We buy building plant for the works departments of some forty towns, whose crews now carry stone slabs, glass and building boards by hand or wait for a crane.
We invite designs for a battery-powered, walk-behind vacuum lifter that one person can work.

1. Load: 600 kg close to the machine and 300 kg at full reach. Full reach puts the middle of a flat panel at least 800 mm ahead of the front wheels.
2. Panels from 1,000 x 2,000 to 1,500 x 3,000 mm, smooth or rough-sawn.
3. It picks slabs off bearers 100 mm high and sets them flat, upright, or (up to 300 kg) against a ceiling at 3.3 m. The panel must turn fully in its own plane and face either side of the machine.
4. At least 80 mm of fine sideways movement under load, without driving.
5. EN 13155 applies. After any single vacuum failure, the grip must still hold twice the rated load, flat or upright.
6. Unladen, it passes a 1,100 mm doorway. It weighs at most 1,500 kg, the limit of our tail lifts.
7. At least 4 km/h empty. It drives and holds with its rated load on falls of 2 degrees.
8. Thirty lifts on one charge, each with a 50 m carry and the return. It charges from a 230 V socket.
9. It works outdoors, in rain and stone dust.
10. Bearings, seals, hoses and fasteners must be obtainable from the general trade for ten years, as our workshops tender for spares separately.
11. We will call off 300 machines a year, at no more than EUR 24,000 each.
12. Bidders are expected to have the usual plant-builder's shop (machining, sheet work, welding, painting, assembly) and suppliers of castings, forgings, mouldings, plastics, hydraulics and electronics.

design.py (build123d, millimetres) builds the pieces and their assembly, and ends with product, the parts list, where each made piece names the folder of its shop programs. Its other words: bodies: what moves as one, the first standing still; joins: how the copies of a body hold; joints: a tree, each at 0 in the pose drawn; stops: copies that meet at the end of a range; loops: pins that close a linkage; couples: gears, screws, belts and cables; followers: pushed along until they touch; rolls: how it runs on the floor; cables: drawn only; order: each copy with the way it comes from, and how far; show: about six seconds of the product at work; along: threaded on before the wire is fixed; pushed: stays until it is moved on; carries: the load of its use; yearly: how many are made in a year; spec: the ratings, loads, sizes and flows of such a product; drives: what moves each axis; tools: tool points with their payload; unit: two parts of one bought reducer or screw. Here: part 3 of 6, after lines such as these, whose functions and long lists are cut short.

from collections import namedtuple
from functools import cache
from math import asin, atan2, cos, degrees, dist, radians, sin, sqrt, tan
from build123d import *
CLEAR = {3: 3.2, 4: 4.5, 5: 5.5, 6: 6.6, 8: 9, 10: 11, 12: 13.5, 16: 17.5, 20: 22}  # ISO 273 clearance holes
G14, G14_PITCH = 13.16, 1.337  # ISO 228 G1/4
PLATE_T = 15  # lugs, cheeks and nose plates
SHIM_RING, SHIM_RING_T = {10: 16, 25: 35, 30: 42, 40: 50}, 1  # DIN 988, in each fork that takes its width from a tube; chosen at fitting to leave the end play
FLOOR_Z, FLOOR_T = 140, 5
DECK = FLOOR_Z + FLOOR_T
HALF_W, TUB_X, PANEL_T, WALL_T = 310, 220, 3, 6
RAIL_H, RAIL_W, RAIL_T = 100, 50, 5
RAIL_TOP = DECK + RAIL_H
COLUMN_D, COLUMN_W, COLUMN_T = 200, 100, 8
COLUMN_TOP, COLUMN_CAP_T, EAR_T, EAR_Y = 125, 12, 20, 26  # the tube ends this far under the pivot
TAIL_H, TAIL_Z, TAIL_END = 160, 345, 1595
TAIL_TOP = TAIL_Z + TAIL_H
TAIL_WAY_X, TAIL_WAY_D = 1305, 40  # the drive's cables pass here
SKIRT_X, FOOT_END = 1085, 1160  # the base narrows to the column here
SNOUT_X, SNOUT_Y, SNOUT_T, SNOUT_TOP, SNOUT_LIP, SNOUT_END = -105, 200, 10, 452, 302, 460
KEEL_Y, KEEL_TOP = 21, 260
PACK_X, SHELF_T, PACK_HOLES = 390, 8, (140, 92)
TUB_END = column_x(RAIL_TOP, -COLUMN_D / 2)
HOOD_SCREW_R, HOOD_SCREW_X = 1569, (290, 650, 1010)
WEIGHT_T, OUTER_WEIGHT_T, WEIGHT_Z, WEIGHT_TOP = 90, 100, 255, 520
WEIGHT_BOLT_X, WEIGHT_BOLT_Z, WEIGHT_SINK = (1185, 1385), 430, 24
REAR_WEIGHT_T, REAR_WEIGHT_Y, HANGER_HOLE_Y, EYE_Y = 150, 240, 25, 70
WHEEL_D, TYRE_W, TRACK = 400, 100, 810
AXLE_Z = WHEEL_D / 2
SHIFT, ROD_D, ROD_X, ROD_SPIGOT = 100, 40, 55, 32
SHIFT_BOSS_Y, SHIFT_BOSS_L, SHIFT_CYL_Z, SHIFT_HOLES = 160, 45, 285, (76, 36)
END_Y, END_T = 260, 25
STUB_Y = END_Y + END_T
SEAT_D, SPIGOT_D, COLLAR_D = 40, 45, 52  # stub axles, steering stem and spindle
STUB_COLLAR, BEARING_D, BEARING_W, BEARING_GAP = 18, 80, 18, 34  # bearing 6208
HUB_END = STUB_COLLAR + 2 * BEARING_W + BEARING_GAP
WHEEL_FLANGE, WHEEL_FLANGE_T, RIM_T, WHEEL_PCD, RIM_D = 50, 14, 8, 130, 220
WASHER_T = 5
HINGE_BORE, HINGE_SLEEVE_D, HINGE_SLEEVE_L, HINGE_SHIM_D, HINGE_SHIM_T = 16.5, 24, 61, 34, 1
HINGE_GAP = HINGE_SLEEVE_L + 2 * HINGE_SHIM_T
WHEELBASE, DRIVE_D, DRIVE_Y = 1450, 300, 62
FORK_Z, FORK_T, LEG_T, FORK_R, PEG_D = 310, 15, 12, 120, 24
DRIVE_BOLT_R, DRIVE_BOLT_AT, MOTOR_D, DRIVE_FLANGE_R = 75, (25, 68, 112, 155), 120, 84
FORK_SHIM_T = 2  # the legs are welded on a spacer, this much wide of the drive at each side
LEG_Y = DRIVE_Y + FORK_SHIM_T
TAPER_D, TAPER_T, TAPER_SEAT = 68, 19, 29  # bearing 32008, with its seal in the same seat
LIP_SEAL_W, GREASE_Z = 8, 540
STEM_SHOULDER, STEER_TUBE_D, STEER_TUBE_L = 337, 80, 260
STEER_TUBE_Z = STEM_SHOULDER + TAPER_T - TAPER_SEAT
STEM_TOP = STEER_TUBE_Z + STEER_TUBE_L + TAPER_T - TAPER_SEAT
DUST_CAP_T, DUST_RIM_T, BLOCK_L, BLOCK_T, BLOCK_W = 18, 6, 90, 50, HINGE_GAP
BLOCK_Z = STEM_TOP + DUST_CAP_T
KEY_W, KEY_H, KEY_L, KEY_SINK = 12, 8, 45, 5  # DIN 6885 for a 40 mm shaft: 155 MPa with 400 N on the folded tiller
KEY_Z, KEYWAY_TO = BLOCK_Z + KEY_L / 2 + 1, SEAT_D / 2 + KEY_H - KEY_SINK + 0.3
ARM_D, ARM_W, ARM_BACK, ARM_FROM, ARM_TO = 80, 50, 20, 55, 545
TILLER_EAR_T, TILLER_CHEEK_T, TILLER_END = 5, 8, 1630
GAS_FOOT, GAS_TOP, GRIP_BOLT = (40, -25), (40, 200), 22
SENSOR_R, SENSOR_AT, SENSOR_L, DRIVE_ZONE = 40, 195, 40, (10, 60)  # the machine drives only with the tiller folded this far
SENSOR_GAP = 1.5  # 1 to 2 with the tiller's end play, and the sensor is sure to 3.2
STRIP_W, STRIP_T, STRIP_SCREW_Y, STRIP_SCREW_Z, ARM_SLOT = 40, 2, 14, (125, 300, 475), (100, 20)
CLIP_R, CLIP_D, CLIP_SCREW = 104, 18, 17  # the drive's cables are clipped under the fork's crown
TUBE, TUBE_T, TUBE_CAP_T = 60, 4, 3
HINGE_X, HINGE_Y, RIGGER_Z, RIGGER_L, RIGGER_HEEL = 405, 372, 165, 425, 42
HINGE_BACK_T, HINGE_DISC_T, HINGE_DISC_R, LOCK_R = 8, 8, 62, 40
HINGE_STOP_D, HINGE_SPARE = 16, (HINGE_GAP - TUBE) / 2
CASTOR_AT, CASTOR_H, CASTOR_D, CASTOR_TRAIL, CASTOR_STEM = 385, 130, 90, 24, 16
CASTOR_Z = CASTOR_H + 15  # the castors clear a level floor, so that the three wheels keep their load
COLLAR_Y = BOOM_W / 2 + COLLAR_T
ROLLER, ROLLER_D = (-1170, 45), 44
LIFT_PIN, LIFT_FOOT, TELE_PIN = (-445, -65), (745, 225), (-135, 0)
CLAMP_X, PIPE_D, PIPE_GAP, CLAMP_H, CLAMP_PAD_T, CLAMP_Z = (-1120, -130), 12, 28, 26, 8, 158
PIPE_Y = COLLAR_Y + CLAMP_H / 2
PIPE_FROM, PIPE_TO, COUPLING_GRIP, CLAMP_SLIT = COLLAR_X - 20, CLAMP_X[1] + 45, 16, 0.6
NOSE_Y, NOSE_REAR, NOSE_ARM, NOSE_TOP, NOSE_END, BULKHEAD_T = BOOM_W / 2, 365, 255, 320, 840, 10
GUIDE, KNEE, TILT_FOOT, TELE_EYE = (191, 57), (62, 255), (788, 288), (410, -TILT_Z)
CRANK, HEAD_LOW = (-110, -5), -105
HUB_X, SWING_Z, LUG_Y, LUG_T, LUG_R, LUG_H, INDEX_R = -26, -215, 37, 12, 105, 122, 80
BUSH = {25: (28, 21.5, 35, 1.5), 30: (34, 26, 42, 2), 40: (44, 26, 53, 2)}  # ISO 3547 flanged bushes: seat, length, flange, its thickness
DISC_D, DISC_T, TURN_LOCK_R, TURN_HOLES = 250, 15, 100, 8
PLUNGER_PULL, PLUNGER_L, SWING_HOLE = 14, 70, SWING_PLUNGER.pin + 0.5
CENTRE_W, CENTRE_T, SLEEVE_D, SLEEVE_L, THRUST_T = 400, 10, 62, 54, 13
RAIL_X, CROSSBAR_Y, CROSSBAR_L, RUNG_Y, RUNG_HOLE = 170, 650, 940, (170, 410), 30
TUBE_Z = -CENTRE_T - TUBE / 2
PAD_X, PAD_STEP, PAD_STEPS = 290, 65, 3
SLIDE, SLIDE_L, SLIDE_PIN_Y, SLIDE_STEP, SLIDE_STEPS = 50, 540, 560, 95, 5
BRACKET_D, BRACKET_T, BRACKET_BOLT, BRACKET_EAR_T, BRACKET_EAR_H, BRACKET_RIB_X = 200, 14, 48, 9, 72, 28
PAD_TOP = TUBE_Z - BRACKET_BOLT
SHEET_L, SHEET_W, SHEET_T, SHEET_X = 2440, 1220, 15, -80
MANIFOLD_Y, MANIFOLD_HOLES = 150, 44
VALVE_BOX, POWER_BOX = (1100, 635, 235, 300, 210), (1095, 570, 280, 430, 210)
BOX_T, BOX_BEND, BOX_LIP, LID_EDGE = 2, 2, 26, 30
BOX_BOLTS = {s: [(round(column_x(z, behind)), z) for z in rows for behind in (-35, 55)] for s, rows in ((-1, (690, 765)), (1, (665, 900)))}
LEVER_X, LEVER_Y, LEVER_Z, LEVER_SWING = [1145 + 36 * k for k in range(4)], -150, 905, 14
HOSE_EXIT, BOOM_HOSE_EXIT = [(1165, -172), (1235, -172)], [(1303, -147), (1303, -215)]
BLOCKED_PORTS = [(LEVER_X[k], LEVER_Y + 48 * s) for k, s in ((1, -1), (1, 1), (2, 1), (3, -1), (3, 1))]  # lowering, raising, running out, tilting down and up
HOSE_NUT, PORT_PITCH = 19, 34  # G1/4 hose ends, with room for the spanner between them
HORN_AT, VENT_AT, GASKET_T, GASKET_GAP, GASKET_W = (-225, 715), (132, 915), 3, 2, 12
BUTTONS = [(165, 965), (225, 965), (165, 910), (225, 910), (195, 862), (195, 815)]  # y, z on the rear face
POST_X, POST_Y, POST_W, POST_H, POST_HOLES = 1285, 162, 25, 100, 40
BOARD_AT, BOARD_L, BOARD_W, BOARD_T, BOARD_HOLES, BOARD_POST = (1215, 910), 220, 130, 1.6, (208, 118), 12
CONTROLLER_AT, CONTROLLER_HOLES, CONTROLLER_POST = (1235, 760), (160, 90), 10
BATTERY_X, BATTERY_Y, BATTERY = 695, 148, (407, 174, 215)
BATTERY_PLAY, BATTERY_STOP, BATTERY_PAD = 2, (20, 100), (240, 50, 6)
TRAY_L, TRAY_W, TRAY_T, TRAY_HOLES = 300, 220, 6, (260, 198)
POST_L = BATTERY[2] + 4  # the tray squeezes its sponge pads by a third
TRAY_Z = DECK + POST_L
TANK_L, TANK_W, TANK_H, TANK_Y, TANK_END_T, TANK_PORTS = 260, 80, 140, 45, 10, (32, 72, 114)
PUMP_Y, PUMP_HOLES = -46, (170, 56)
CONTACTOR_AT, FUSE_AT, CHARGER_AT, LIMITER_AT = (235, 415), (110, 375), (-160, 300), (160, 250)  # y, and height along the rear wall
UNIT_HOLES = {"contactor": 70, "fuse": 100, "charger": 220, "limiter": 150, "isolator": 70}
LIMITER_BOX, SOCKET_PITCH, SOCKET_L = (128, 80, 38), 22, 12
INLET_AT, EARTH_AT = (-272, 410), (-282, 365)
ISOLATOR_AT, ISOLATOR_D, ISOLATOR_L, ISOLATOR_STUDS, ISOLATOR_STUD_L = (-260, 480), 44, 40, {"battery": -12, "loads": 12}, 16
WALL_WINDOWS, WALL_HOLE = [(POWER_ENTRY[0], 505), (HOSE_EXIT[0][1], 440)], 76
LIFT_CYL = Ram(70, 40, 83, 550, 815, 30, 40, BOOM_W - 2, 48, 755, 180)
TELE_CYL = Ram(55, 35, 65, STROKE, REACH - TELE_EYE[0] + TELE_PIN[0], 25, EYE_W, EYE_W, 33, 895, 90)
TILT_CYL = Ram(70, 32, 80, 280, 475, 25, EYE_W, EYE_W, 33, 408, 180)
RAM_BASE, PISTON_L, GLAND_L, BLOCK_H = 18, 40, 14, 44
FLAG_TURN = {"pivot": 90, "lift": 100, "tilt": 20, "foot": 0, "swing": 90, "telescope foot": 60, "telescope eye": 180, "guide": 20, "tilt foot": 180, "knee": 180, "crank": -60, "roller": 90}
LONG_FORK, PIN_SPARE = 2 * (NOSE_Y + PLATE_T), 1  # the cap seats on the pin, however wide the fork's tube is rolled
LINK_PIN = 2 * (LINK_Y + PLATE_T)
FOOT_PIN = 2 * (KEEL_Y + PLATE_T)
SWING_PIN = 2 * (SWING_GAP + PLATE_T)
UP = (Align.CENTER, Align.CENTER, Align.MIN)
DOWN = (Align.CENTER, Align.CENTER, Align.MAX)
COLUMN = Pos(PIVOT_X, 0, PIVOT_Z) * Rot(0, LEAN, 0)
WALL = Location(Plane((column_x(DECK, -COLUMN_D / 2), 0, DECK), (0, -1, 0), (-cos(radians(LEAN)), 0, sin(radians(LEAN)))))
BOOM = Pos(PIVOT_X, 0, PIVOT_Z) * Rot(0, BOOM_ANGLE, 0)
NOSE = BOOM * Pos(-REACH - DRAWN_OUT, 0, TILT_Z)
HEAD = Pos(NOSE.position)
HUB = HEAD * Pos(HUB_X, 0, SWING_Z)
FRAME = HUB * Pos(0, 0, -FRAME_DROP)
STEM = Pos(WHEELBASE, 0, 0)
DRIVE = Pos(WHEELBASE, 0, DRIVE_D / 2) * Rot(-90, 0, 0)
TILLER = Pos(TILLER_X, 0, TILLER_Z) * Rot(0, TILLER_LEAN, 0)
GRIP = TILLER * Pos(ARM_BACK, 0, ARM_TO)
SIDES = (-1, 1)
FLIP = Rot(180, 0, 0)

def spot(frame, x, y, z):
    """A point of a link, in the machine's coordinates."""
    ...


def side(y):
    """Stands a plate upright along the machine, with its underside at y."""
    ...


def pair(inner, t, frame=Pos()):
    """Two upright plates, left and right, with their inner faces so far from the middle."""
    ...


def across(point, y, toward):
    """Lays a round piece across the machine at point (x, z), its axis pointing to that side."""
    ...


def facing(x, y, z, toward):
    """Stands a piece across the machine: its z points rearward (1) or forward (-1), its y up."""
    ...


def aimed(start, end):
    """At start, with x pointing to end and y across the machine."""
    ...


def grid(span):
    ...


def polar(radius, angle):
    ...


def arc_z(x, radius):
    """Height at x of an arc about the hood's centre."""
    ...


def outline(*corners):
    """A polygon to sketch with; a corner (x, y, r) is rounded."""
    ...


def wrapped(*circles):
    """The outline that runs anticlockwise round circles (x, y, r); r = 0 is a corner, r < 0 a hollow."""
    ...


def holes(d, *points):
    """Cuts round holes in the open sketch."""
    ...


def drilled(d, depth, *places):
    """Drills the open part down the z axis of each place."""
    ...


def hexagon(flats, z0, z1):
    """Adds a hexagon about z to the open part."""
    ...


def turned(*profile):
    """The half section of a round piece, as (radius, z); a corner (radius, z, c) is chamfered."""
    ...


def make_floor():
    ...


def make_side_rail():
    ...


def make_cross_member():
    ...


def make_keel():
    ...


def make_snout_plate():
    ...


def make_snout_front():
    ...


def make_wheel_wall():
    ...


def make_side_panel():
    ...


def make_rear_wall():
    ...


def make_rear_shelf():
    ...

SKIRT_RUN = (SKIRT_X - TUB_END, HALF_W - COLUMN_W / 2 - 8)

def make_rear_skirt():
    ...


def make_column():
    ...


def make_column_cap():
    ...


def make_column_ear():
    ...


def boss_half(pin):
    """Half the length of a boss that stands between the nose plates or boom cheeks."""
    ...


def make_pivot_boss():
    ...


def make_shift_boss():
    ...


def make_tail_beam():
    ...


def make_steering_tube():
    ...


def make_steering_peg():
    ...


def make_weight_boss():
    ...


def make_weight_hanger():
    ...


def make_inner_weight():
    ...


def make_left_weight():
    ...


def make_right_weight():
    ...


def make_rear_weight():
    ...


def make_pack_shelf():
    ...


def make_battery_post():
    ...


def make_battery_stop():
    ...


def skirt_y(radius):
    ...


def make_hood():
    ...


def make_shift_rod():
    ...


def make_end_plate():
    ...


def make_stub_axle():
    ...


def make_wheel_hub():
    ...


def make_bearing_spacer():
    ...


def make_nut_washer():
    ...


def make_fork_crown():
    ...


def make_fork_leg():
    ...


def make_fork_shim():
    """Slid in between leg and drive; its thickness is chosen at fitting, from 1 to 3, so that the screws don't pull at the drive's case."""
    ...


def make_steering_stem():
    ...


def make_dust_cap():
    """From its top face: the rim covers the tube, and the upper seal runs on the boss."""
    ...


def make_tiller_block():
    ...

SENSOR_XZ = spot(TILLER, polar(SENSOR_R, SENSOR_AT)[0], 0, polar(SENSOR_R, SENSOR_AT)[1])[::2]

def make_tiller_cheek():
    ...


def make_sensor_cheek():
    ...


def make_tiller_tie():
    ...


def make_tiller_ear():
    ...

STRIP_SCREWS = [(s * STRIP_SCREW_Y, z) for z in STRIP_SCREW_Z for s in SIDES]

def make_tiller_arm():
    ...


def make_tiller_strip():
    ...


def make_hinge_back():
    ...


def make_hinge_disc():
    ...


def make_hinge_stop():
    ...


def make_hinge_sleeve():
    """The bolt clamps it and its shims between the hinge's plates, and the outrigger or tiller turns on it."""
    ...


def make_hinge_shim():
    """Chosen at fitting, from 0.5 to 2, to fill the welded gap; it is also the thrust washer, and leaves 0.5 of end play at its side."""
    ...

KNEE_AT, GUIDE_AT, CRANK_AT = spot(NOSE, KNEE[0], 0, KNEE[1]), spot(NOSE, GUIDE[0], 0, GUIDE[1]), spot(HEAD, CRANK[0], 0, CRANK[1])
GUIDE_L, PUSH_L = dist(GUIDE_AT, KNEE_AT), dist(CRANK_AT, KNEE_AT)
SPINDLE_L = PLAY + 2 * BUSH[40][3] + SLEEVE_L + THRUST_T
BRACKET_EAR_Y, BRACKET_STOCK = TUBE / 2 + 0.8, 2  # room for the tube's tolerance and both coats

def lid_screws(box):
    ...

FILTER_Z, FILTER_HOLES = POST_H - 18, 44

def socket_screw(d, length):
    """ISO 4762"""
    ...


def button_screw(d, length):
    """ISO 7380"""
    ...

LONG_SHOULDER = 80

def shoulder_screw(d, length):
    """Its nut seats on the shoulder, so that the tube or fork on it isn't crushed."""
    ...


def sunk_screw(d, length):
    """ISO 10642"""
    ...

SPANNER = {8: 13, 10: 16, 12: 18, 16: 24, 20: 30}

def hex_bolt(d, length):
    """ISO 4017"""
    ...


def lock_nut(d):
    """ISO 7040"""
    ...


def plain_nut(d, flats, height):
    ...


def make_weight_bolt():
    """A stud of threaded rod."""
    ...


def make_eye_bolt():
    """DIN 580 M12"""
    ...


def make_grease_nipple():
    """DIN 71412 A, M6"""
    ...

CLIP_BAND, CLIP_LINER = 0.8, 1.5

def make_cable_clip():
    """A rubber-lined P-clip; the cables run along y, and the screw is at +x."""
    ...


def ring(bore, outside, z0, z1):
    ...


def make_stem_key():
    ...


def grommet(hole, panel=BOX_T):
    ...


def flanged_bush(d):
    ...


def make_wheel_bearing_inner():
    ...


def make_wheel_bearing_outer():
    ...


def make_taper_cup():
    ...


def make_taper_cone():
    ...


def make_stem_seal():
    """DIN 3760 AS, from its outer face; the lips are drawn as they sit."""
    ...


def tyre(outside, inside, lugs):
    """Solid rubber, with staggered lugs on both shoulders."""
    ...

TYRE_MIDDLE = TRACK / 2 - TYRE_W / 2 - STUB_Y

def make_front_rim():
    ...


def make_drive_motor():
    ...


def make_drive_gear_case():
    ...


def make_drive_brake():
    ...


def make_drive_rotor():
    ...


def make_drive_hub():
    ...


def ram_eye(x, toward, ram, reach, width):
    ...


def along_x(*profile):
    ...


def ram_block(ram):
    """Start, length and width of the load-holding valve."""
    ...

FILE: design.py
def ram_rod(ram):
    start, shoulder = ram.neck + RAM_BASE, ram.closed - ram.pin - 4
    with BuildPart(mode=Mode.PRIVATE) as rod:
        add(along_x((start, 0), (start, ram.bore / 2 - 0.03), (start + PISTON_L, ram.bore / 2 - 0.03), (start + PISTON_L, ram.rod / 2), (shoulder, ram.rod / 2), (shoulder, 0)))
        add(ram_eye(ram.closed, -1, ram, ram.pin + 4, ram.rod_eye))
        if ram is not LIFT_CYL:  # lock nut of the screwed eye
            with BuildSketch(Plane.YZ.offset(shoulder - 2)):
                RegularPolygon(ram.rod / 2 + 3, 6, major_radius=False)
            extrude(amount=-13)
    return rod.part


def ram_nipples(ram):
    """Where the two hoses leave the valve, in the cylinder's coordinates; z points along the hose."""
    start, length, width = ram_block(ram)
    mount = Rot(ram.ports, 0, 0) * Pos(start, 0, ram.tube / 2 + 6)
    if ram is TILT_CYL:
        return [mount * Pos(length - 18 - PORT_PITCH * k, width / 2, 24) * Rot(-90, 0, 0) for k in range(2)]
    if ram is TELE_CYL:
        return [mount * Pos(18 + 40 * k, 26 * k - 8, BLOCK_H + 20) * Rot(0, -90, 0) for k in range(2)]
    return [mount * Pos(length, 0, BLOCK_H - 10) * Rot(0, 90, 0), mount * Pos(length - 14, 0, BLOCK_H)]


def nipple(*places):
    """Push-in fittings on the open part."""
    with Locations(*places):
        Cylinder(8, 16, align=UP)


def hose_end(*places):
    """Oil ports on the open part, each with its hose's swivel nut."""
    with BuildPart(mode=Mode.PRIVATE) as end:
        Cylinder(8, 16, align=UP)
        hexagon(HOSE_NUT, 4, 16)
    with Locations(*places):
        add(end.part)


def ram_valve(ram):
    start, length, width = ram_block(ram)
    with BuildPart(mode=Mode.PRIVATE) as valve:
        with Locations(Rot(ram.ports, 0, 0) * Pos(start, 0, ram.tube / 2 + 6)):
            Box(length, width, BLOCK_H, align=(Align.MIN, Align.CENTER, Align.MIN))
            with Locations(Pos(0, 0, BLOCK_H - 16) * Rot(0, -90, 0)):  # cartridge
                Cylinder(11, 10, align=UP)
        chamfer(valve.edges().filter_by(Axis.X).filter_by(lambda e: e.length > 50), 2)
        hose_end(*ram_nipples(ram))
        if ram is TELE_CYL:  # elbows
            with Locations(*[place * Rot(0, 90, 0) * Pos(6, 0, -6) for place in ram_nipples(ram)]):
                Box(18, 18, 30)
    return valve.part


SHIFT_FLANGE, SHIFT_BARREL = SNOUT_Y - SNOUT_T, 190


def make_shift_barrel():
    with BuildPart() as barrel:
        revolve(turned((12.53, 8), (25, 8), (25, -SHIFT_BARREL), (0, -SHIFT_BARREL), (0, -30 - SHIFT - PISTON_L), (20, -30 - SHIFT - PISTON_L), (20, -30), (12.53, -30)), Axis.Z)
        with BuildSketch():
            RectangleRounded(SHIFT_HOLES[0] + 22, SHIFT_HOLES[1] + 22, 6)
            holes(45, (0, 0))
            holes(8, *grid(SHIFT_HOLES))
        extrude(amount=-12)
        hose_end(*[Pos(22, 0, z) * Rot(0, 90, 0) for z in (-40, 25 - SHIFT_BARREL)])
    return barrel.part


def make_shift_piston():
    with BuildPart() as rod:
        top, shoulder = -30 - SHIFT / 2, END_Y - SHIFT_FLANGE
        revolve(turned((0, top - PISTON_L), (19.97, top - PISTON_L), (19.97, top), (12.5, top), (12.5, shoulder), (8, shoulder), (8, shoulder + END_T + 22, 1), (0, shoulder + END_T + 22)), Axis.Z)
    return rod.part


GAS_L = dist(GAS_FOOT, GAS_TOP)


def make_gas_barrel():
    with BuildPart() as barrel:
        add(along_x((6, 0), (6, 5), (12, 11), (135, 11), (135, 5.03), (115, 5.03), (115, 9), (40, 9), (40, 0)))
        with Locations(Rot(90, 0, 0)):
            Cylinder(7.5, ARM_W - 6.4)
            Hole(4.05)
    return barrel.part


def make_gas_rod():
    with BuildPart() as rod:
        add(along_x((100, 0), (100, 8.97), (112, 8.97), (112, 5), (GAS_L - 6, 5), (GAS_L - 6, 0)))
        with Locations(Pos(GAS_L, 0, 0) * Rot(90, 0, 0)):
            Cylinder(8.5, ARM_W - 0.4)
            Hole(5.05)
    return rod.part


# Index plungers: z points away from the plate that they are screwed into


def plunger_body(size):
    r, stud, chamber = size.pin / 2, size.thread / 2, 36 + PLUNGER_PULL
    with BuildPart(mode=Mode.PRIVATE) as body:
        revolve(turned((r + 0.03, -PLATE_T), (stud, -PLATE_T), (stud, 0), (stud + 1, 0), (stud + 1, PLUNGER_L, 1), (4.05, PLUNGER_L), (4.05, chamber), (r + 2.05, chamber), (r + 2.05, 20), (r + 0.03, 20)), Axis.Z)
        with BuildSketch():
            RegularPolygon(1.2 * stud, 6, major_radius=False)
            holes(size.thread, (0, 0))
        extrude(amount=10)
    return body.part


def plunger_pin(size):
    r = size.pin / 2
    with BuildPart(mode=Mode.PRIVATE) as part:
        revolve(turned((0, -27), (r, -27, 1), (r, 20), (r + 2, 20), (r + 2, 36), (4, 36), (4, PLUNGER_L + 1), (9, PLUNGER_L + 1), (9, PLUNGER_L + 22, 1), (0, PLUNGER_L + 22)), Axis.Z)
    return part.part


def make_plunger_lever():
    with BuildPart() as lever:
        revolve(turned((0, 0), (4, 0), (4, 22), (8, 24), (9, 98, 3), (0, 98)), Axis.Z)
    return lever.part


def make_plunger_knob():
    with BuildPart() as knob:
        revolve(turned((0, 0), (10, 0), (15, 6), (15, 16, 4), (0, 16)), Axis.Z)
    return knob.part


# Tiller head: from the top of the arm

BELLY, BELLY_R, GRIP_W, GRIP_NOSE, LOOP_Y = (138, 135), 48, 84, -70, 145


def make_tiller_head():
    with BuildPart() as head:
        with BuildSketch(Plane.XZ):
            add(outline((-46, 0), (46, 0), (150, 62, 20), (150, 100), (GRIP_NOSE, 56), (GRIP_NOSE, 36, 8)))
        extrude(amount=GRIP_W / 2, both=True)
        with BuildSketch(Plane.XY.offset(-45)):
            RectangleRounded(ARM_D + 12, ARM_W + 14, 10)
            RectangleRounded(ARM_D + 0.3, ARM_W + 0.3, 6, mode=Mode.SUBTRACT)
        extrude(amount=45)
        for s in SIDES:  # the two hand loops
            with BuildLine():
                FilletPolyline((-30, s * 30, 34), (10, s * LOOP_Y, 48), (122, s * LOOP_Y, 76), (125, s * 30, 72), radius=36)
            path = head.pending_edges_as_wire
            with BuildSketch(Plane(path @ 0, z_dir=path % 0)):
                Circle(13)
            sweep()
        with Locations(across(BELLY, 0, 1)):
            Cylinder(BELLY_R, GRIP_W + 2, mode=Mode.SUBTRACT)
        drilled(8.5, GRIP_W, across((0, -GRIP_BOLT), GRIP_W / 2, 1))
    return head.part


def make_tiller_cover():
    with BuildPart() as cover:
        with BuildSketch(Plane.XZ):
            add(outline((GRIP_NOSE, 56), (150, 100), (150, 150), (70, 180, 70), (GRIP_NOSE, 104, 25)))
        extrude(amount=GRIP_W / 2, both=True)
        with Locations(across(BELLY, 0, 1)):
            Cylinder(BELLY_R, GRIP_W + 2, mode=Mode.SUBTRACT)
    return cover.part


def make_belly_button():
    with BuildPart() as button:
        Cylinder(BELLY_R, GRIP_W)
        fillet(button.edges().filter_by(GeomType.CIRCLE), 6)
    return button.part


def make_throttle_wing():
    with BuildPart() as wing:
        revolve(turned((0, 0), (34, 0), (34, 12), (24, 28, 3), (0, 28)), Axis.Z)
        with Locations((0, 0, 16)):
            Box(88, 14, 20)
    return wing.part


# Hydraulic, vacuum and electric units

PACK_Z, PACK_PORTS = 105, (-26, PORT_PITCH - 26)


def make_pack_block():
    with BuildPart() as block:
        with BuildSketch():
            Rectangle(PACK_HOLES[0] + 26, PACK_HOLES[1] + 28)
            holes(CLEAR[8], *grid(PACK_HOLES))
        extrude(amount=12)
        Box(100, 120, PACK_Z + 60, align=UP)
        hose_end(*[Pos(50, y, PACK_Z + 40) * Rot(0, 90, 0) for y in PACK_PORTS])
    return block.part


def make_pack_motor():
    with BuildPart() as motor:
        revolve(turned((0, 0), (58, 0), (58, 12), (64, 12), (64, 200, 8), (0, 200)), Axis.Z)
        with Locations((0, -85, 90)):  # start solenoid
            Cylinder(25, 70)
    return motor.part


def make_pack_tank():
    with BuildPart() as tank:
        revolve(turned((0, 0), (58, 0), (58, 14), (90, 24), (90, 225, 14), (0, 225)), Axis.Z)
        with Locations(Pos(0, 85, 170) * Rot(90, 0, 0)):  # filler
            Cylinder(18, 44)
    return tank.part


VALVE_LOW, VALVE_TOP, VALVE_FOOT = 790, 860, 10
LOW_PORTS = [(x, y + PORT_PITCH * k) for x, y in HOSE_EXIT for k in (-1, 0, 1)]
HIGH_PORTS = [(x, y + PORT_PITCH / 2 * k) for x, y in BOOM_HOSE_EXIT for k in SIDES]
CAVITIES, CARTRIDGE_THREAD, CARTRIDGE_NOSE, COIL_D = [Pos(x, y, VALVE_TOP) for x, y in BLOCKED_PORTS], 12, (15, 28), 32


def make_valve_block():
    back = -COLUMN_W / 2 - BOX_T
    with BuildPart() as valve:
        with BuildSketch(Plane.XY.offset(VALVE_LOW)):
            add(outline((1124, back), (1124, -220), (1280, -220), (1280, -246), (1318, -246), (1318, back)))
        extrude(amount=VALVE_TOP - VALVE_LOW)
        with Locations((1215, back, VALVE_LOW)):
            Box(150, VALVE_FOOT, 40, align=(Align.CENTER, Align.MAX, Align.MAX))
        drilled(CLEAR[8], VALVE_FOOT, *[across(p, back - VALVE_FOOT, -1) for p in BOX_BOLTS[-1][2:]])
        with Locations(*[(x, LEVER_Y, VALVE_TOP) for x in LEVER_X]):
            Box(30, 40, LEVER_Z + 16 - VALVE_TOP, align=UP)
        with Locations(*[Pos(x, LEVER_Y, LEVER_Z) for x in LEVER_X]):
            Cylinder(8.03, 24.2, rotation=(0, 90, 0), mode=Mode.SUBTRACT)
            with Locations(*[Rot(a, 0, 0) for a in (-LEVER_SWING, 0, LEVER_SWING)]):
                Box(14.2, 14, 30, align=UP, mode=Mode.SUBTRACT)
        hose_end(*[Pos(x, y, VALVE_LOW) * FLIP for x, y in LOW_PORTS], *[Pos(x, y, VALVE_TOP) for x, y in HIGH_PORTS])
        drilled(20, CARTRIDGE_THREAD + 4, *CAVITIES)
        drilled(CARTRIDGE_NOSE[0] + 0.1, CARTRIDGE_NOSE[1] + 3, *CAVITIES)
    return valve.part


def make_blocking_valve():
    """An M20 x 1.5 cartridge between a spool and its port: without current it lets no oil out to the cylinder, but always lets it back."""
    nose, depth, coil = CARTRIDGE_NOSE[0] / 2, CARTRIDGE_NOSE[1], COIL_D / 2
    with BuildPart() as valve:
        revolve(turned((0, -depth), (nose, -depth, 1), (nose, -CARTRIDGE_THREAD), (10, -CARTRIDGE_THREAD), (10, 8), (coil, 8), (coil, 50, 2), (9, 50), (9, 58, 1), (0, 58)), Axis.Z)
        hexagon(24, 0, 8)
    return valve.part


def make_valve_rocker():
    with BuildPart() as rocker:
        Cylinder(8, 24, rotation=(0, 90, 0))
        Cylinder(7, 22, align=UP)
        drilled(8, 13, Pos(0, 0, 22))
    return rocker.part


def make_valve_lever():
    with BuildPart() as lever:
        revolve(turned((0, -12), (4, -12), (4, 0), (5, 0), (5, 55), (7.5, 57), (9.5, 102, 3), (0, 102)), Axis.Z)
    return lever.part


TERMINAL_X, TERMINAL_H = 180, 16


def make_battery():
    with BuildPart() as battery:
        Box(*BATTERY, align=UP)
        fillet(battery.edges().filter_by(Axis.Z), 8)
        with Locations(*[(s * TERMINAL_X, 0, BATTERY[2]) for s in SIDES]):
            Cylinder(9, TERMINAL_H, align=UP)
    return battery.part


def make_battery_pad():
    with BuildPart() as pad:
        Box(*BATTERY_PAD, align=DOWN)
    return pad.part


def make_vacuum_pump():
    with BuildPart() as pump:
        with BuildSketch():
            RectangleRounded(PUMP_HOLES[0] + 16, PUMP_HOLES[1] + 16, 5)
            holes(CLEAR[5], *grid(PUMP_HOLES))
        extrude(amount=5)
        with Locations((35, 0, 0)):
            Box(70, 72, 115, align=UP)
        with Locations(Pos(-35, 0, 38) * Rot(0, 90, 0)):
            Cylinder(34, 80)
        nipple(Pos(70, 0, 98) * Rot(0, 90, 0))
    return pump.part


def fitting(*profile, blind=False):
    """A round part that is screwed into a G1/4 port at z = 0."""
    end = [(0, profile[-1][1]), (0, 4), (3.5, 4)] if blind else [(3.5, profile[-1][1])]
    with BuildPart(mode=Mode.PRIVATE) as part:
        revolve(turned((3.5, -9), (G14 / 2, -9), (G14 / 2, 0), *profile, *end), Axis.Z)
    return part.part


def make_check_valve():
    return fitting((9.5, 0), (9.5, 26), (8, 26), (8, 40))


def make_pressure_switch():
    return fitting((10, 0), (10, 8), (16, 8), (16, 52, 3), blind=True)


PAD_SIDE_PORT = Pos(-18, 0, 24) * Rot(0, -90, 0)  # on the release valve, between its seat and the pads


def make_release_valve():
    with BuildPart() as valve:
        add(fitting((9, 0), (9, 6), (15, 6), (15, 38), (8, 38), (8, 54)))
        with Locations(Pos(0, 12, 22) * Rot(-90, 0, 0)):  # coil
            Box(28, 28, 36, align=UP)
        with Locations(PAD_SIDE_PORT):
            Cylinder(10, 10, align=DOWN)
        drilled(G14, 11, PAD_SIDE_PORT)
        drilled(5, 18, PAD_SIDE_PORT)
    return valve.part


PAD_VALVE_H = 62


def make_pad_valve():
    with BuildPart() as valve:
        add(fitting((9, 0), (9, 42), (7.5, 44), (7.5, PAD_VALVE_H)))
        with Locations((0, 11, 32)):  # wing handle
            Box(8, 8, 22)
    return valve.part


MANIFOLD_T = 21


def make_manifold():
    """One inlet and three outlets for 8 mm tube; z points away from the rail."""
    with BuildPart() as block:
        Box(80, 26, MANIFOLD_T, align=UP)
        drilled(CLEAR[4], MANIFOLD_T, *[Pos(s * MANIFOLD_HOLES / 2, 0, MANIFOLD_T) for s in SIDES])
        nipple(*[Pos(x, 13, MANIFOLD_T / 2) * Rot(-90, 0, 0) for x in (-31, -10, 10, 31)])
    return block.part


def clamp_half(low, high):
    """Of a DIN 3015-3 twin clamp; the upper one carries the cover plate."""
    with BuildPart(mode=Mode.PRIVATE) as clamp:
        with Locations((0, 0, low)):
            Box(36, 54, high - low, align=UP)
        drilled(PIPE_D, 36, *[Pos(18, s * PIPE_GAP / 2, CLAMP_H / 2) * Rot(0, 90, 0) for s in SIDES])
        drilled(CLEAR[6], high, Pos(0, 0, high))
    return clamp.part


def pipe_coupling(nut):
    """From the pipe's end, which z points away from: a cutting-ring nut for oil, a push-in body for vacuum."""
    with BuildPart(mode=Mode.PRIVATE) as coupling:
        add(ring(PIPE_D, 18, -COUPLING_GRIP, 24))
        if nut:
            with BuildSketch():
                RegularPolygon(11, 6, major_radius=False)
                holes(PIPE_D, (0, 0))
            extrude(amount=-COUPLING_GRIP)
    return coupling.part


FILTER_W, GAUGE_Y, GAUGE_Z = 36, 19, 40.5
FILTER_Y = [POST_Y + s * (POST_W / 2 + GAUGE_Y) for s in SIDES]


def make_filter_head():
    """From the post's face, which z points away from; y is up."""
    with BuildPart() as head:
        Box(60, FILTER_W, FILTER_W, align=UP)
        drilled(CLEAR[5], FILTER_W, *[Pos(s * FILTER_HOLES / 2, 0, FILTER_W) for s in SIDES])
        drilled(G14, 13, Pos(0, FILTER_W / 2, GAUGE_Y) * Rot(-90, 0, 0))
        nipple(*[Pos(s * 30, -9, GAUGE_Y) * Rot(0, 90 * s, 0) for s in SIDES])
    return head.part


def make_filter_bowl():
    with BuildPart() as bowl:
        revolve(turned((0, -55), (16, -55, 5), (16, 0), (14, 0), (14, -53, 4), (0, -53)), Axis.Z)
    return bowl.part


def make_gauge_case():
    with BuildPart() as case:
        Box(14, 14, 12, align=UP)
        Cylinder(G14 / 2, 11, align=DOWN)
        with Locations(Pos(-9.5, 0, GAUGE_Z) * Rot(0, 90, 0)):
            Cylinder(31, 27.5, align=UP)
        drilled(57, 4, Pos(18, 0, GAUGE_Z) * Rot(0, 90, 0))
    return case.part


def make_gauge_dial():
    with BuildPart() as dial:
        with BuildSketch():
            Circle(28.5)
            with PolarLocations(23, 11, -45, 270, endpoint=True):
                Rectangle(5, 1, mode=Mode.SUBTRACT)
            with Locations(Rot(0, 0, 40)):
                Rectangle(19, 1.5, align=(Align.MIN, Align.CENTER), mode=Mode.SUBTRACT)
        extrude(amount=1)
    return dial.part


PANEL_DEPTH = 42


def panel_device(*head):
    """A 22 mm panel device, with its thread and body behind z = 0."""
    with BuildPart(mode=Mode.PRIVATE) as part:
        revolve(turned((0, -PANEL_DEPTH), (10, -PANEL_DEPTH), (10, -14), (11, -14), (11, 0), *head), Axis.Z)
    return part.part


def selector(length, height):
    with BuildPart(mode=Mode.PRIVATE) as part:
        add(panel_device((15, 0), (15, 10, 2), (0, 10)))
        with Locations((0, 0, 10)):
            Box(5, length, height, align=UP)
    return part.part


def make_tiller_sensor():
    """An M12 barrel, from its sensing face."""
    with BuildPart() as sensor:
        revolve(turned((0, 0), (6, 0, 0.5), (6, SENSOR_L - 6), (5, SENSOR_L - 6), (5, SENSOR_L, 1), (0, SENSOR_L)), Axis.Z)
    return sensor.part


def footed_unit(span, foot, width, length, height, studs):
    """An electric unit on a foot for two M6 screws, with terminal studs at its top end."""
    with BuildPart(mode=Mode.PRIVATE) as unit:
        with BuildSketch():
            RectangleRounded(span + 18, foot, 4)
            holes(CLEAR[6], (-span / 2, 0), (span / 2, 0))
        extrude(amount=6)
        Box(width, length, height, align=UP)
        for x, y in studs:
            with Locations((x, y, height)):
                Cylinder(5, 10, align=UP)
    return unit.part


LIMITER_SOCKETS = {name: Pos(SOCKET_PITCH * (2 - k), LIMITER_BOX[1] / 2, LIMITER_BOX[2] / 2) * Rot(-90, 0, 0) for k, name in enumerate(("load", "lift", "telescope", "tilt", "board"))}


def make_load_limiter():
    with BuildPart() as limiter:
        add(footed_unit(UNIT_HOLES["limiter"], 30, *LIMITER_BOX, []))
        with Locations(*LIMITER_SOCKETS.values()):
            Cylinder(7, SOCKET_L, align=UP)
    return limiter.part


FUSE_STUDS = {"battery": -30, "control": -10, "charger": 10, "main": 30}


def make_battery_isolator():
    """Its flange and key stand on z = 0, its barrel and two M10 studs lie behind."""
    with BuildPart() as isolator:
        with BuildSketch():
            ear, middle = UNIT_HOLES["isolator"] / 2, ISOLATOR_D / 2 + 5
            add(wrapped((ear, 0, 9), (0, 0, middle), (-ear, 0, 9), (0, 0, middle)))
            holes(CLEAR[6], (-ear, 0), (ear, 0))
        extrude(amount=6)
        revolve(turned((0, -ISOLATOR_L), (ISOLATOR_D / 2, -ISOLATOR_L, 2), (ISOLATOR_D / 2, 0), (12, 0), (12, 20), (0, 20)), Axis.Z)
        with Locations((0, 0, 20)):
            Box(8, 40, 20, align=UP)
        with Locations(*[(0, y, -ISOLATOR_L) for y in ISOLATOR_STUDS.values()]):
            Cylinder(5, ISOLATOR_STUD_L, align=DOWN)
    return isolator.part


def make_earth_lug():
    with BuildPart() as lug:
        with BuildSketch():
            add(wrapped((0, 0, 6), (-14, 0, 3)))
            holes(6.4, (0, 0))
        extrude(amount=2)
    return lug.part


def make_traction_controller():
    with BuildPart() as unit:
        with BuildSketch():
            RectangleRounded(CONTROLLER_HOLES[0] + 16, CONTROLLER_HOLES[1] + 16, 5)
            holes(CLEAR[5], *grid(CONTROLLER_HOLES))
        extrude(amount=4)
        Box(140, 100, 45, align=UP)
        with Locations(*[(x, 25, 45) for x in (-50, -20, 10, 40)]):  # B+, B-, M1, M2
            Cylinder(6, 10, align=UP)
        with Locations((0, -25, 45)):  # signal socket
            Box(60, 16, 10, align=UP)
    return unit.part


def make_plywood_sheet():
    with BuildPart() as sheet:
        Box(SHEET_W, SHEET_L, SHEET_T, align=DOWN)
    return sheet.part


# Places that several lines share

STUBS = [across((0, AXLE_Z), s * STUB_Y, s) for s in SIDES]
HINGES = [Pos(HINGE_X, s * HINGE_Y, RIGGER_Z) * Rot(0, 0, 90 * s) for s in SIDES]
HINGE_TOP, HINGE_LOW = TUBE + HINGE_SPARE + HINGE_DISC_T, -HINGE_SPARE - HINGE_DISC_T
HINGE_GAPS = [*[h * Pos(0, 0, -HINGE_SPARE) for h in HINGES], TILLER * across((0, 0), -HINGE_GAP / 2, 1)]
CASTORS = [Pos(HINGE_X, s * (HINGE_Y + CASTOR_AT), CASTOR_Z) for s in SIDES]
TRAYS = [Pos(BATTERY_X, s * BATTERY_Y, TRAY_Z) for s in SIDES]

TANKS = [t * Pos(0, TANK_Y, TRAY_T) for t in TRAYS]
TANK_HEADS = [t * facing(TANK_L / 2, 0, 0, 1) for t in TANKS]
PACK = Pos(PACK_X, 0, KEEL_TOP + SHELF_T)
SHIFT_RAM = across((0, SHIFT_CYL_Z), -SHIFT_FLANGE, -1)
LIFT_AT, LIFT_FOOT_AT = spot(BOOM, LIFT_PIN[0], 0, LIFT_PIN[1]), [LIFT_FOOT[0], 0, LIFT_FOOT[1]]
TELE_AT, TELE_FOOT_AT = spot(NOSE, TELE_EYE[0], 0, TELE_EYE[1]), spot(BOOM, TELE_PIN[0], 0, TELE_PIN[1])
TILT_FOOT_AT = spot(NOSE, TILT_FOOT[0], 0, TILT_FOOT[1])
GAS_AT, GAS_FOOT_AT = spot(TILLER, GAS_TOP[0], 0, GAS_TOP[1]), spot(TILLER, GAS_FOOT[0], 0, GAS_FOOT[1])
LIFT_RAM, TELE_RAM, TILT_RAM, GAS_RAM = aimed(LIFT_FOOT_AT, LIFT_AT), aimed(TELE_FOOT_AT, TELE_AT), aimed(TILT_FOOT_AT, KNEE_AT), aimed(GAS_AT, GAS_FOOT_AT)
LIFT_OUT, TILT_OUT = dist(LIFT_FOOT_AT, LIFT_AT) - LIFT_CYL.closed, dist(TILT_FOOT_AT, KNEE_AT) - TILT_CYL.closed
GUIDES, PUSHES = aimed(GUIDE_AT, KNEE_AT), aimed(CRANK_AT, KNEE_AT)
PADS = [FRAME * Pos(s * PAD_X, y, PAD_TOP) * Rot(0, 0, 180) for y in (-CROSSBAR_Y, 0, CROSSBAR_Y) for s in SIDES]
MANIFOLDS = [FRAME * facing(s * (RAIL_X + TUBE / 2), -s * MANIFOLD_Y, TUBE_Z, s) for s in SIDES]
CLAMPS = [BOOM * across((x, CLAMP_Z), s * COLLAR_Y, s) for s in SIDES for x in CLAMP_X]
SWING_LOCK = HUB * facing(-SWING_PIN / 2, 0, INDEX_R, -1)
TURN_LOCK = HUB * Pos(TURN_LOCK_R, 0, -LUG_H)
POWER_REAR, POWER_TOP, BOX_INSIDE = POWER_BOX[0] + POWER_BOX[2], POWER_BOX[1] + POWER_BOX[3], COLUMN_W / 2 + BOX_T
PANEL = [facing(POWER_REAR, *p, 1) for p in BUTTONS]
FILTERS = [Location(Plane((POST_X, POST_Y + s * POST_W / 2, POWER_TOP + FILTER_Z), (-s, 0, 0), (0, s, 0))) for s in SIDES]
GAUGES = [Pos(POST_X, POST_Y + s * (POST_W / 2 + GAUGE_Y), POWER_TOP + FILTER_Z + FILTER_W / 2) for s in SIDES]
BOARD = Location(Plane((BOARD_AT[0], COLUMN_W / 2 + BOARD_POST, BOARD_AT[1]), (-1, 0, 0), (0, 1, 0)))
CONTROLLER = across(CONTROLLER_AT, COLUMN_W / 2 + CONTROLLER_POST, 1)
CONTACTOR, FUSE, CHARGER, LIMITER, INLET, EARTH = (WALL * Pos(-y, height, WALL_T) for y, height in (CONTACTOR_AT, FUSE_AT, CHARGER_AT, LIMITER_AT, INLET_AT, EARTH_AT))
ISOLATOR = WALL * Pos(-ISOLATOR_AT[0], ISOLATOR_AT[1], 0) * Rot(0, 180, 0)
HORN, VENT = facing(VALVE_BOX[0] + VALVE_BOX[2], *HORN_AT, 1), facing(POWER_BOX[0], *VENT_AT, -1)
RELEASES = [h * Pos(0, TANK_PORTS[2], TANK_END_T) for h in TANK_HEADS]
HOSE_TIE = Pos(1392, -135, 1170) * Rot(-14, 0, 0) * Rot(0, 0, 60)
SENSOR = across(SENSOR_XZ, -ARM_W / 2 - TILLER_EAR_T - SENSOR_GAP, -1)
CLIP = Location(Plane((WHEELBASE - CLIP_R, 0, FORK_Z), (0, 1, 0), (0, 0, -1)))


def pinned(name, frame, point, fork, spare=0):
    """A pin goes in from the right, turned to suit its flag, and its cap sits on the left."""
    head = frame * across(point, fork / 2, -1) * Rot(0, 0, FLAG_TURN[name] - 90)
    return head, head * Pos(0, 0, fork + spare)


def flags(*pins):
    return [head * Rot(0, 180, 0) for head, _ in pins]


PIVOT_PINS = [pinned("pivot", BOOM, (0, 0), LONG_FORK, PIN_SPARE)]
HEAVY_PINS = [pinned("lift", BOOM, LIFT_PIN, LONG_FORK, PIN_SPARE), pinned("tilt", NOSE, (0, 0), LONG_FORK, PIN_SPARE)]
FOOT_PINS = [pinned("foot", Pos(), LIFT_FOOT, FOOT_PIN)]
SWING_PINS = [pinned("swing", HUB * Rot(0, 0, -90), (0, 0), SWING_PIN)]
BOOM_PINS = [pinned(*where, LONG_FORK, PIN_SPARE) for where in (("telescope foot", BOOM, TELE_PIN), ("telescope eye", NOSE, TELE_EYE), ("guide", NOSE, GUIDE), ("tilt foot", NOSE, TILT_FOOT))]
LINK_PINS = [pinned("knee", GUIDES, (GUIDE_L, 0), LINK_PIN), pinned("crank", HEAD, CRANK, LINK_PIN)]
ROLLER_PINS = [pinned("roller", BOOM, ROLLER, 2 * COLLAR_Y, PIN_SPARE)]
LARGE_CAPS = [cap for _, cap in PIVOT_PINS]
MEDIUM_CAPS = [*[cap for _, cap in HEAVY_PINS + FOOT_PINS + SWING_PINS], *[across((i * ROD_X, AXLE_Z), s * STUB_Y, s) for s in SIDES for i in SIDES]]
SMALL_CAPS = [cap for _, cap in BOOM_PINS + LINK_PINS + ROLLER_PINS]
FLAGS = {40: flags(*PIVOT_PINS), 30: flags(*HEAVY_PINS, *FOOT_PINS, *SWING_PINS), 25: flags(*BOOM_PINS, *LINK_PINS, *ROLLER_PINS)}


def shim_rings(d, *forks):
    return copies(ring(d, SHIM_RING[d], 0, SHIM_RING_T), [frame * across(point, s * NOSE_Y, -s) for frame, point in forks for s in SIDES])


def copies(piece, places):
    return [place * piece for place in places]


if __name__ == "__main__":
    skirt_turn = degrees(atan2(SKIRT_RUN[1], SKIRT_RUN[0]))
    nut_seats = [*[p * Pos(0, 0, HUB_END) for p in STUBS], STEM * Pos(0, 0, BLOCK_Z + BLOCK_T), HUB * Pos(0, 0, -LUG_H - DISC_T - SPINDLE_L) * FLIP]
    bearings = [p * Pos(0, 0, z) for p in STUBS for z in (STUB_COLLAR, HUB_END - BEARING_W)]
    tapers = [STEM * Pos(0, 0, STEM_SHOULDER + TAPER_T) * FLIP, STEM * Pos(0, 0, STEM_TOP - TAPER_T)]
    thrust = FRAME * Pos(0, 0, -SLEEVE_L - BUSH[40][3]) * FLIP
    tiller_y = BLOCK_W / 2 + TILLER_CHEEK_T
    ear = BRACKET_EAR_Y + BRACKET_EAR_T
    hood_screws = [((x, arc_z(x, HOOD_SCREW_R)), s) for s in SIDES for x in HOOD_SCREW_X]
    pipe_ends = lambda s: [BOOM * facing(x, s * PIPE_Y, CLAMP_Z + i * PIPE_GAP / 2, toward) * Rot(0, 0, 30) for x, toward in ((PIPE_FROM, -1), (PIPE_TO, 1)) for i in SIDES]
    slide_pins = [FRAME * Pos(i * RAIL_X, s * SLIDE_PIN_Y, TUBE_Z) for s in SIDES for i in SIDES]
    lids = [(p, s, COLUMN_W / 2 + box[4], gap) for box, s, gap in ((VALVE_BOX, -1, 0), (POWER_BOX, 1, GASKET_GAP)) for p in lid_screws(box)]
    power_lid_y, ballast_y = COLUMN_W / 2 + POWER_BOX[4] + GASKET_GAP, COLUMN_W / 2 + WEIGHT_T + OUTER_WEIGHT_T
    strip = TILLER * facing(ARM_BACK + ARM_D / 2, 0, 0, 1)
    assembly = Compound(children=[
        Pos(0, 0, FLOOR_Z) * make_floor(),  # Floor-1
        *copies(make_side_rail(), [Pos(TUB_X, s * (HALF_W - RAIL_W / 2), DECK + RAIL_H / 2) for s in SIDES]),  # Side rail
        Pos(TUB_X + RAIL_W / 2, RAIL_W - HALF_W, DECK + RAIL_H / 2) * Rot(0, 0, 90) * make_cross_member(),  # Cross member-1
        *copies(make_keel(), pair(KEEL_Y, PLATE_T)),  # Keel
        *copies(make_snout_plate(), pair(SNOUT_Y - SNOUT_T, SNOUT_T)),  # Snout plate
        facing(SNOUT_X, 0, FLOOR_Z, -1) * make_snout_front(),  # Snout front-1
        *copies(make_wheel_wall(), [facing(TUB_X, s * (HALF_W - PANEL_T + SNOUT_Y) / 2, RAIL_TOP, 1) for s in SIDES]),  # Wheel wall
        *copies(make_side_panel(), pair(HALF_W - PANEL_T, PANEL_T)),  # Side panel
        WALL * make_rear_wall(),  # Rear wall-1
        *copies(grommet(WALL_HOLE, WALL_T), [WALL * Pos(-y, height, WALL_T) for y, height in WALL_WINDOWS]),  # Wall grommet
        *copies(make_rear_shelf(), [Pos(0, 0, RAIL_TOP) * FLIP, Pos(0, 0, RAIL_TOP - FLOOR_T)]),  # Rear shelf
        *copies(make_rear_skirt(), [Pos((TUB_END + SKIRT_X) / 2, s * (HALF_W - SKIRT_RUN[1] / 2), DECK) * Rot(0, 0, 90 - 90 * s - s * skirt_turn) * Rot(90, 0, 0) for s in SIDES]),  # Rear skirt
        COLUMN * make_column(),  # Column-1
        COLUMN * Pos(0, 0, -COLUMN_TOP) * make_column_cap(),  # Column cap-1
        *copies(make_column_ear(), pair(EAR_Y, EAR_T, COLUMN)),  # Column ear
        COLUMN * across((0, 0), -boss_half(40), 1) * make_pivot_boss(),  # Pivot boss-1
        *copies(make_shift_boss(), [across((i * ROD_X, AXLE_Z), s * SHIFT_BOSS_Y, s) for s in SIDES for i in SIDES]),  # Shift boss
        Pos(0, 0, TAIL_Z + TAIL_H / 2) * make_tail_beam(),  # Tail beam-1
        *copies(grommet(TAIL_WAY_D, COLUMN_T), [Pos(TAIL_WAY_X, 0, TAIL_Z) * FLIP, Pos(TAIL_WAY_X, 0, TAIL_TOP)]),  # Tail grommet
        STEM * Pos(0, 0, STEER_TUBE_Z) * make_steering_tube(),  # Steering tube-1
        STEM * Pos(FORK_R - PEG_D / 2, 0, FORK_Z) * make_steering_peg(),  # Steering peg-1
        *copies(make_weight_boss(), [across((x, WEIGHT_BOLT_Z), -COLUMN_W / 2, 1) for x in WEIGHT_BOLT_X]),  # Weight boss
        Pos(TAIL_END, 0, TAIL_TOP) * make_weight_hanger(),  # Weight hanger-1
        Pos(PACK_X, 0, KEEL_TOP) * make_pack_shelf(),  # Pack shelf-1
        *copies(make_battery_post(), [t * Pos(x, y, -POST_L) for t in TRAYS for x, y in grid(TRAY_HOLES)]),  # Battery post
        *copies(make_battery_stop(), [t * Pos(s * ((BATTERY[0] + BATTERY_STOP[0]) / 2 + BATTERY_PLAY), 0, -POST_L) for t in TRAYS for s in SIDES]),  # Battery stop
        *copies(make_hinge_back(), [side(y) * Pos(HINGE_X, RIGGER_Z + TUBE / 2, 0) for y in (-HALF_W, HALF_W + HINGE_BACK_T)]),  # Hinge back
        *copies(make_hinge_disc(), [h * Pos(0, 0, z) for h in HINGES for z in (HINGE_LOW, TUBE + HINGE_SPARE)]),  # Hinge disc
        *copies(make_hinge_stop(), [h * Pos((TUBE + HINGE_STOP_D) / 2, s * (TUBE + HINGE_STOP_D) / 2, -HINGE_SPARE) for h, s in zip(HINGES, SIDES)]),  # Hinge stop
        Pos(0, 0, 0) * make_hood(),  # Hood-1
        *copies(button_screw(5, 10), [across(p, s * skirt_y(HOOD_SCREW_R - 5), s) for p, s in hood_screws]),  # Hood screw
        *copies(make_inner_weight(), pair(COLUMN_W / 2, WEIGHT_T)),  # Inner weight
        side(-COLUMN_W / 2 - WEIGHT_T) * make_left_weight(),  # Left weight-1
        side(ballast_y) * make_right_weight(),  # Right weight-1
        facing(TAIL_END, 0, 0, 1) * make_rear_weight(),  # Rear weight-1
        *copies(make_weight_bolt(), [across((x, WEIGHT_BOLT_Z), s * ballast_y, s) for s in SIDES for x in WEIGHT_BOLT_X]),  # Weight bolt
        *copies(plain_nut(20, SPANNER[20], 18), [across((x, WEIGHT_BOLT_Z), s * (ballast_y - WEIGHT_SINK), s) for s in SIDES for x in WEIGHT_BOLT_X]),  # Weight nut
        *copies(make_eye_bolt(), [Pos(TAIL_END + REAR_WEIGHT_T / 2, s * EYE_Y, WEIGHT_TOP) for s in SIDES]),  # Eye bolt
        *copies(sunk_screw(12, 35), [Pos(TAIL_END + REAR_WEIGHT_T / 2, s * HANGER_HOLE_Y, WEIGHT_TOP) for s in SIDES]),  # Hanger screw
        *copies(flanged_bush(40), [*[across((i * ROD_X, AXLE_Z), s * (SHIFT_BOSS_Y + SHIFT_BOSS_L), s) for s in SIDES for i in SIDES], *[COLUMN * across((0, 0), s * boss_half(40), s) for s in SIDES], FRAME, FRAME * Pos(0, 0, -SLEEVE_L) * FLIP]),  # Large bush
        SHIFT_RAM * make_shift_barrel(),  # Shift barrel-1
        SHIFT_RAM * make_shift_piston(),  # Shift piston-1
        *copies(sunk_screw(8, 20), [SHIFT_RAM * Pos(x, y, SNOUT_T) for x, y in grid(SHIFT_HOLES)]),  # Shift screw
        *copies(make_shift_rod(), [across((i * ROD_X, AXLE_Z), 0, 1) for i in SIDES]),  # Shift rod
        *copies(make_end_plate(), pair(END_Y, END_T, Pos(0, 0, AXLE_Z))),  # End plate
        *copies(make_stub_axle(), STUBS),  # Stub axle
        *copies(make_wheel_hub(), STUBS),  # Wheel hub
        *copies(make_wheel_bearing_inner(), bearings),  # Wheel bearing inner
        *copies(make_wheel_bearing_outer(), bearings),  # Wheel bearing outer
        *copies(make_bearing_spacer(), [p * Pos(0, 0, STUB_COLLAR + BEARING_W) for p in STUBS]),  # Bearing spacer
        *copies(make_front_rim(), [p * Pos(0, 0, TYRE_MIDDLE) for p in STUBS]),  # Front rim
        *copies(tyre(WHEEL_D, RIM_D, 18), [p * Pos(0, 0, TYRE_MIDDLE) for p in STUBS]),  # Front tyre
        *copies(hex_bolt(12, 20), [p * Pos(*polar(WHEEL_PCD / 2, 72 * k), WHEEL_FLANGE + WHEEL_FLANGE_T + RIM_T) for p in STUBS for k in range(5)]),  # Wheel bolt
        *copies(make_nut_washer(), nut_seats),  # Nut washer
        *copies(lock_nut(20), [p * Pos(0, 0, WASHER_T) for p in nut_seats]),  # Nut M20
        STEM * Pos(0, 0, FORK_Z) * make_fork_crown(),  # Fork crown-1
        *copies(make_fork_leg(), pair(LEG_Y, LEG_T, STEM * Pos(0, 0, DRIVE_D / 2))),  # Fork leg
        *copies(make_fork_shim(), pair(DRIVE_Y, FORK_SHIM_T, STEM * Pos(0, 0, DRIVE_D / 2))),  # Fork shim
        STEM * make_steering_stem(),  # Steering stem-1
        *copies(make_taper_cup(), tapers),  # Taper cup
        *copies(make_taper_cone(), tapers),  # Taper cone
        *copies(make_stem_seal(), [STEM * Pos(0, 0, STEER_TUBE_Z + 0.5), STEM * Pos(0, 0, STEER_TUBE_Z + STEER_TUBE_L - 0.5) * FLIP]),  # Stem seal
        STEM * across((0, GREASE_Z), -STEER_TUBE_D / 2, -1) * make_grease_nipple(),  # Grease nipple-1
        STEM * Pos(0, 0, BLOCK_Z) * FLIP * make_dust_cap(),  # Dust cap-1
        CLIP * make_cable_clip(),  # Cable clip-1
        CLIP * Pos(CLIP_SCREW, 0, 2 * CLIP_BAND) * button_screw(5, 10),  # Clip screw-1
        STEM * facing(SEAT_D / 2 - KEY_SINK, 0, KEY_Z, 1) * make_stem_key(),  # Stem key-1
        DRIVE * make_drive_motor(),  # Drive motor-1
        DRIVE * make_drive_gear_case(),  # Drive gear case-1
        DRIVE * make_drive_brake(),  # Drive brake-1
        DRIVE * make_drive_rotor(),  # Drive rotor-1
        DRIVE * make_drive_hub(),  # Drive hub-1
        DRIVE * tyre(DRIVE_D, RIM_D, 14),  # Drive tyre-1
        *copies(socket_screw(8, 22), [across((WHEELBASE + polar(DRIVE_BOLT_R, a)[0], DRIVE_D / 2 + polar(DRIVE_BOLT_R, a)[1]), s * (LEG_Y + LEG_T), s) for s in SIDES for a in DRIVE_BOLT_AT]),  # Drive screw
        STEM * Pos(0, 0, BLOCK_Z) * make_tiller_block(),  # Tiller block-1
        side(-BLOCK_W / 2) * make_sensor_cheek(),  # Sensor cheek-1
        side(tiller_y) * make_tiller_cheek(),  # Tiller cheek-1
        SENSOR * make_tiller_sensor(),  # Tiller sensor-1
        *copies(plain_nut(12, SPANNER[12], 6), [across(SENSOR_XZ, -tiller_y, -1), VENT * Pos(0, 0, -BOX_T) * FLIP]),  # Thin nut
        facing(TILLER_END, 0, BLOCK_Z + 1, -1) * make_tiller_tie(),  # Tiller tie-1
        *copies(make_tiller_ear(), pair(ARM_W / 2, TILLER_EAR_T, TILLER)),  # Tiller ear
        TILLER * Pos(ARM_BACK, 0, 0) * make_tiller_arm(),  # Tiller arm-1
        strip * make_tiller_strip(),  # Tiller strip-1
        *copies(button_screw(4, 6), [strip * Pos(y, z, STRIP_T) for y, z in STRIP_SCREWS]),  # Strip screw
        GAS_RAM * make_gas_barrel(),  # Gas spring barrel-1
        GAS_RAM * make_gas_rod(),  # Gas spring rod-1
        TILLER * across(GAS_FOOT, tiller_y, 1) * ring(10, SHIM_RING[10], 0, SHIM_RING_T),  # Stop washer-1
        TILLER * across(GAS_FOOT, LONG_SHOULDER - tiller_y, 1) * shoulder_screw(10, LONG_SHOULDER),  # Stop bolt-1
        TILLER * across(GAS_TOP, ARM_W / 2, 1) * socket_screw(8, 60),  # Gas spring bolt-1
        GRIP * across((0, -GRIP_BOLT), ARM_W / 2 + 7, 1) * socket_screw(8, 75),  # Grip bolt-1
        *copies(lock_nut(8), [TILLER * across(GAS_TOP, -ARM_W / 2, -1), GRIP * across((0, -GRIP_BOLT), -ARM_W / 2 - 7, -1), *[p * Pos(0, 0, -TUBE / 2) * FLIP for p in slide_pins], TILLER * across(GAS_FOOT, -tiller_y, -1)]),  # Nut M8
        GRIP * make_tiller_head(),  # Tiller head-1
        GRIP * make_tiller_cover(),  # Tiller cover-1
        GRIP * across(BELLY, 0, 1) * make_belly_button(),  # Belly button-1
        *copies(make_throttle_wing(), [GRIP * across(BELLY, s * GRIP_W / 2, s) for s in SIDES]),  # Throttle wing
        *copies(make_hinge_sleeve(), [gap * Pos(0, 0, HINGE_SHIM_T) for gap in HINGE_GAPS]),  # Hinge sleeve
        *copies(make_hinge_shim(), [gap * Pos(0, 0, z) for gap in HINGE_GAPS for z in (0, HINGE_GAP - HINGE_SHIM_T)]),  # Hinge shim
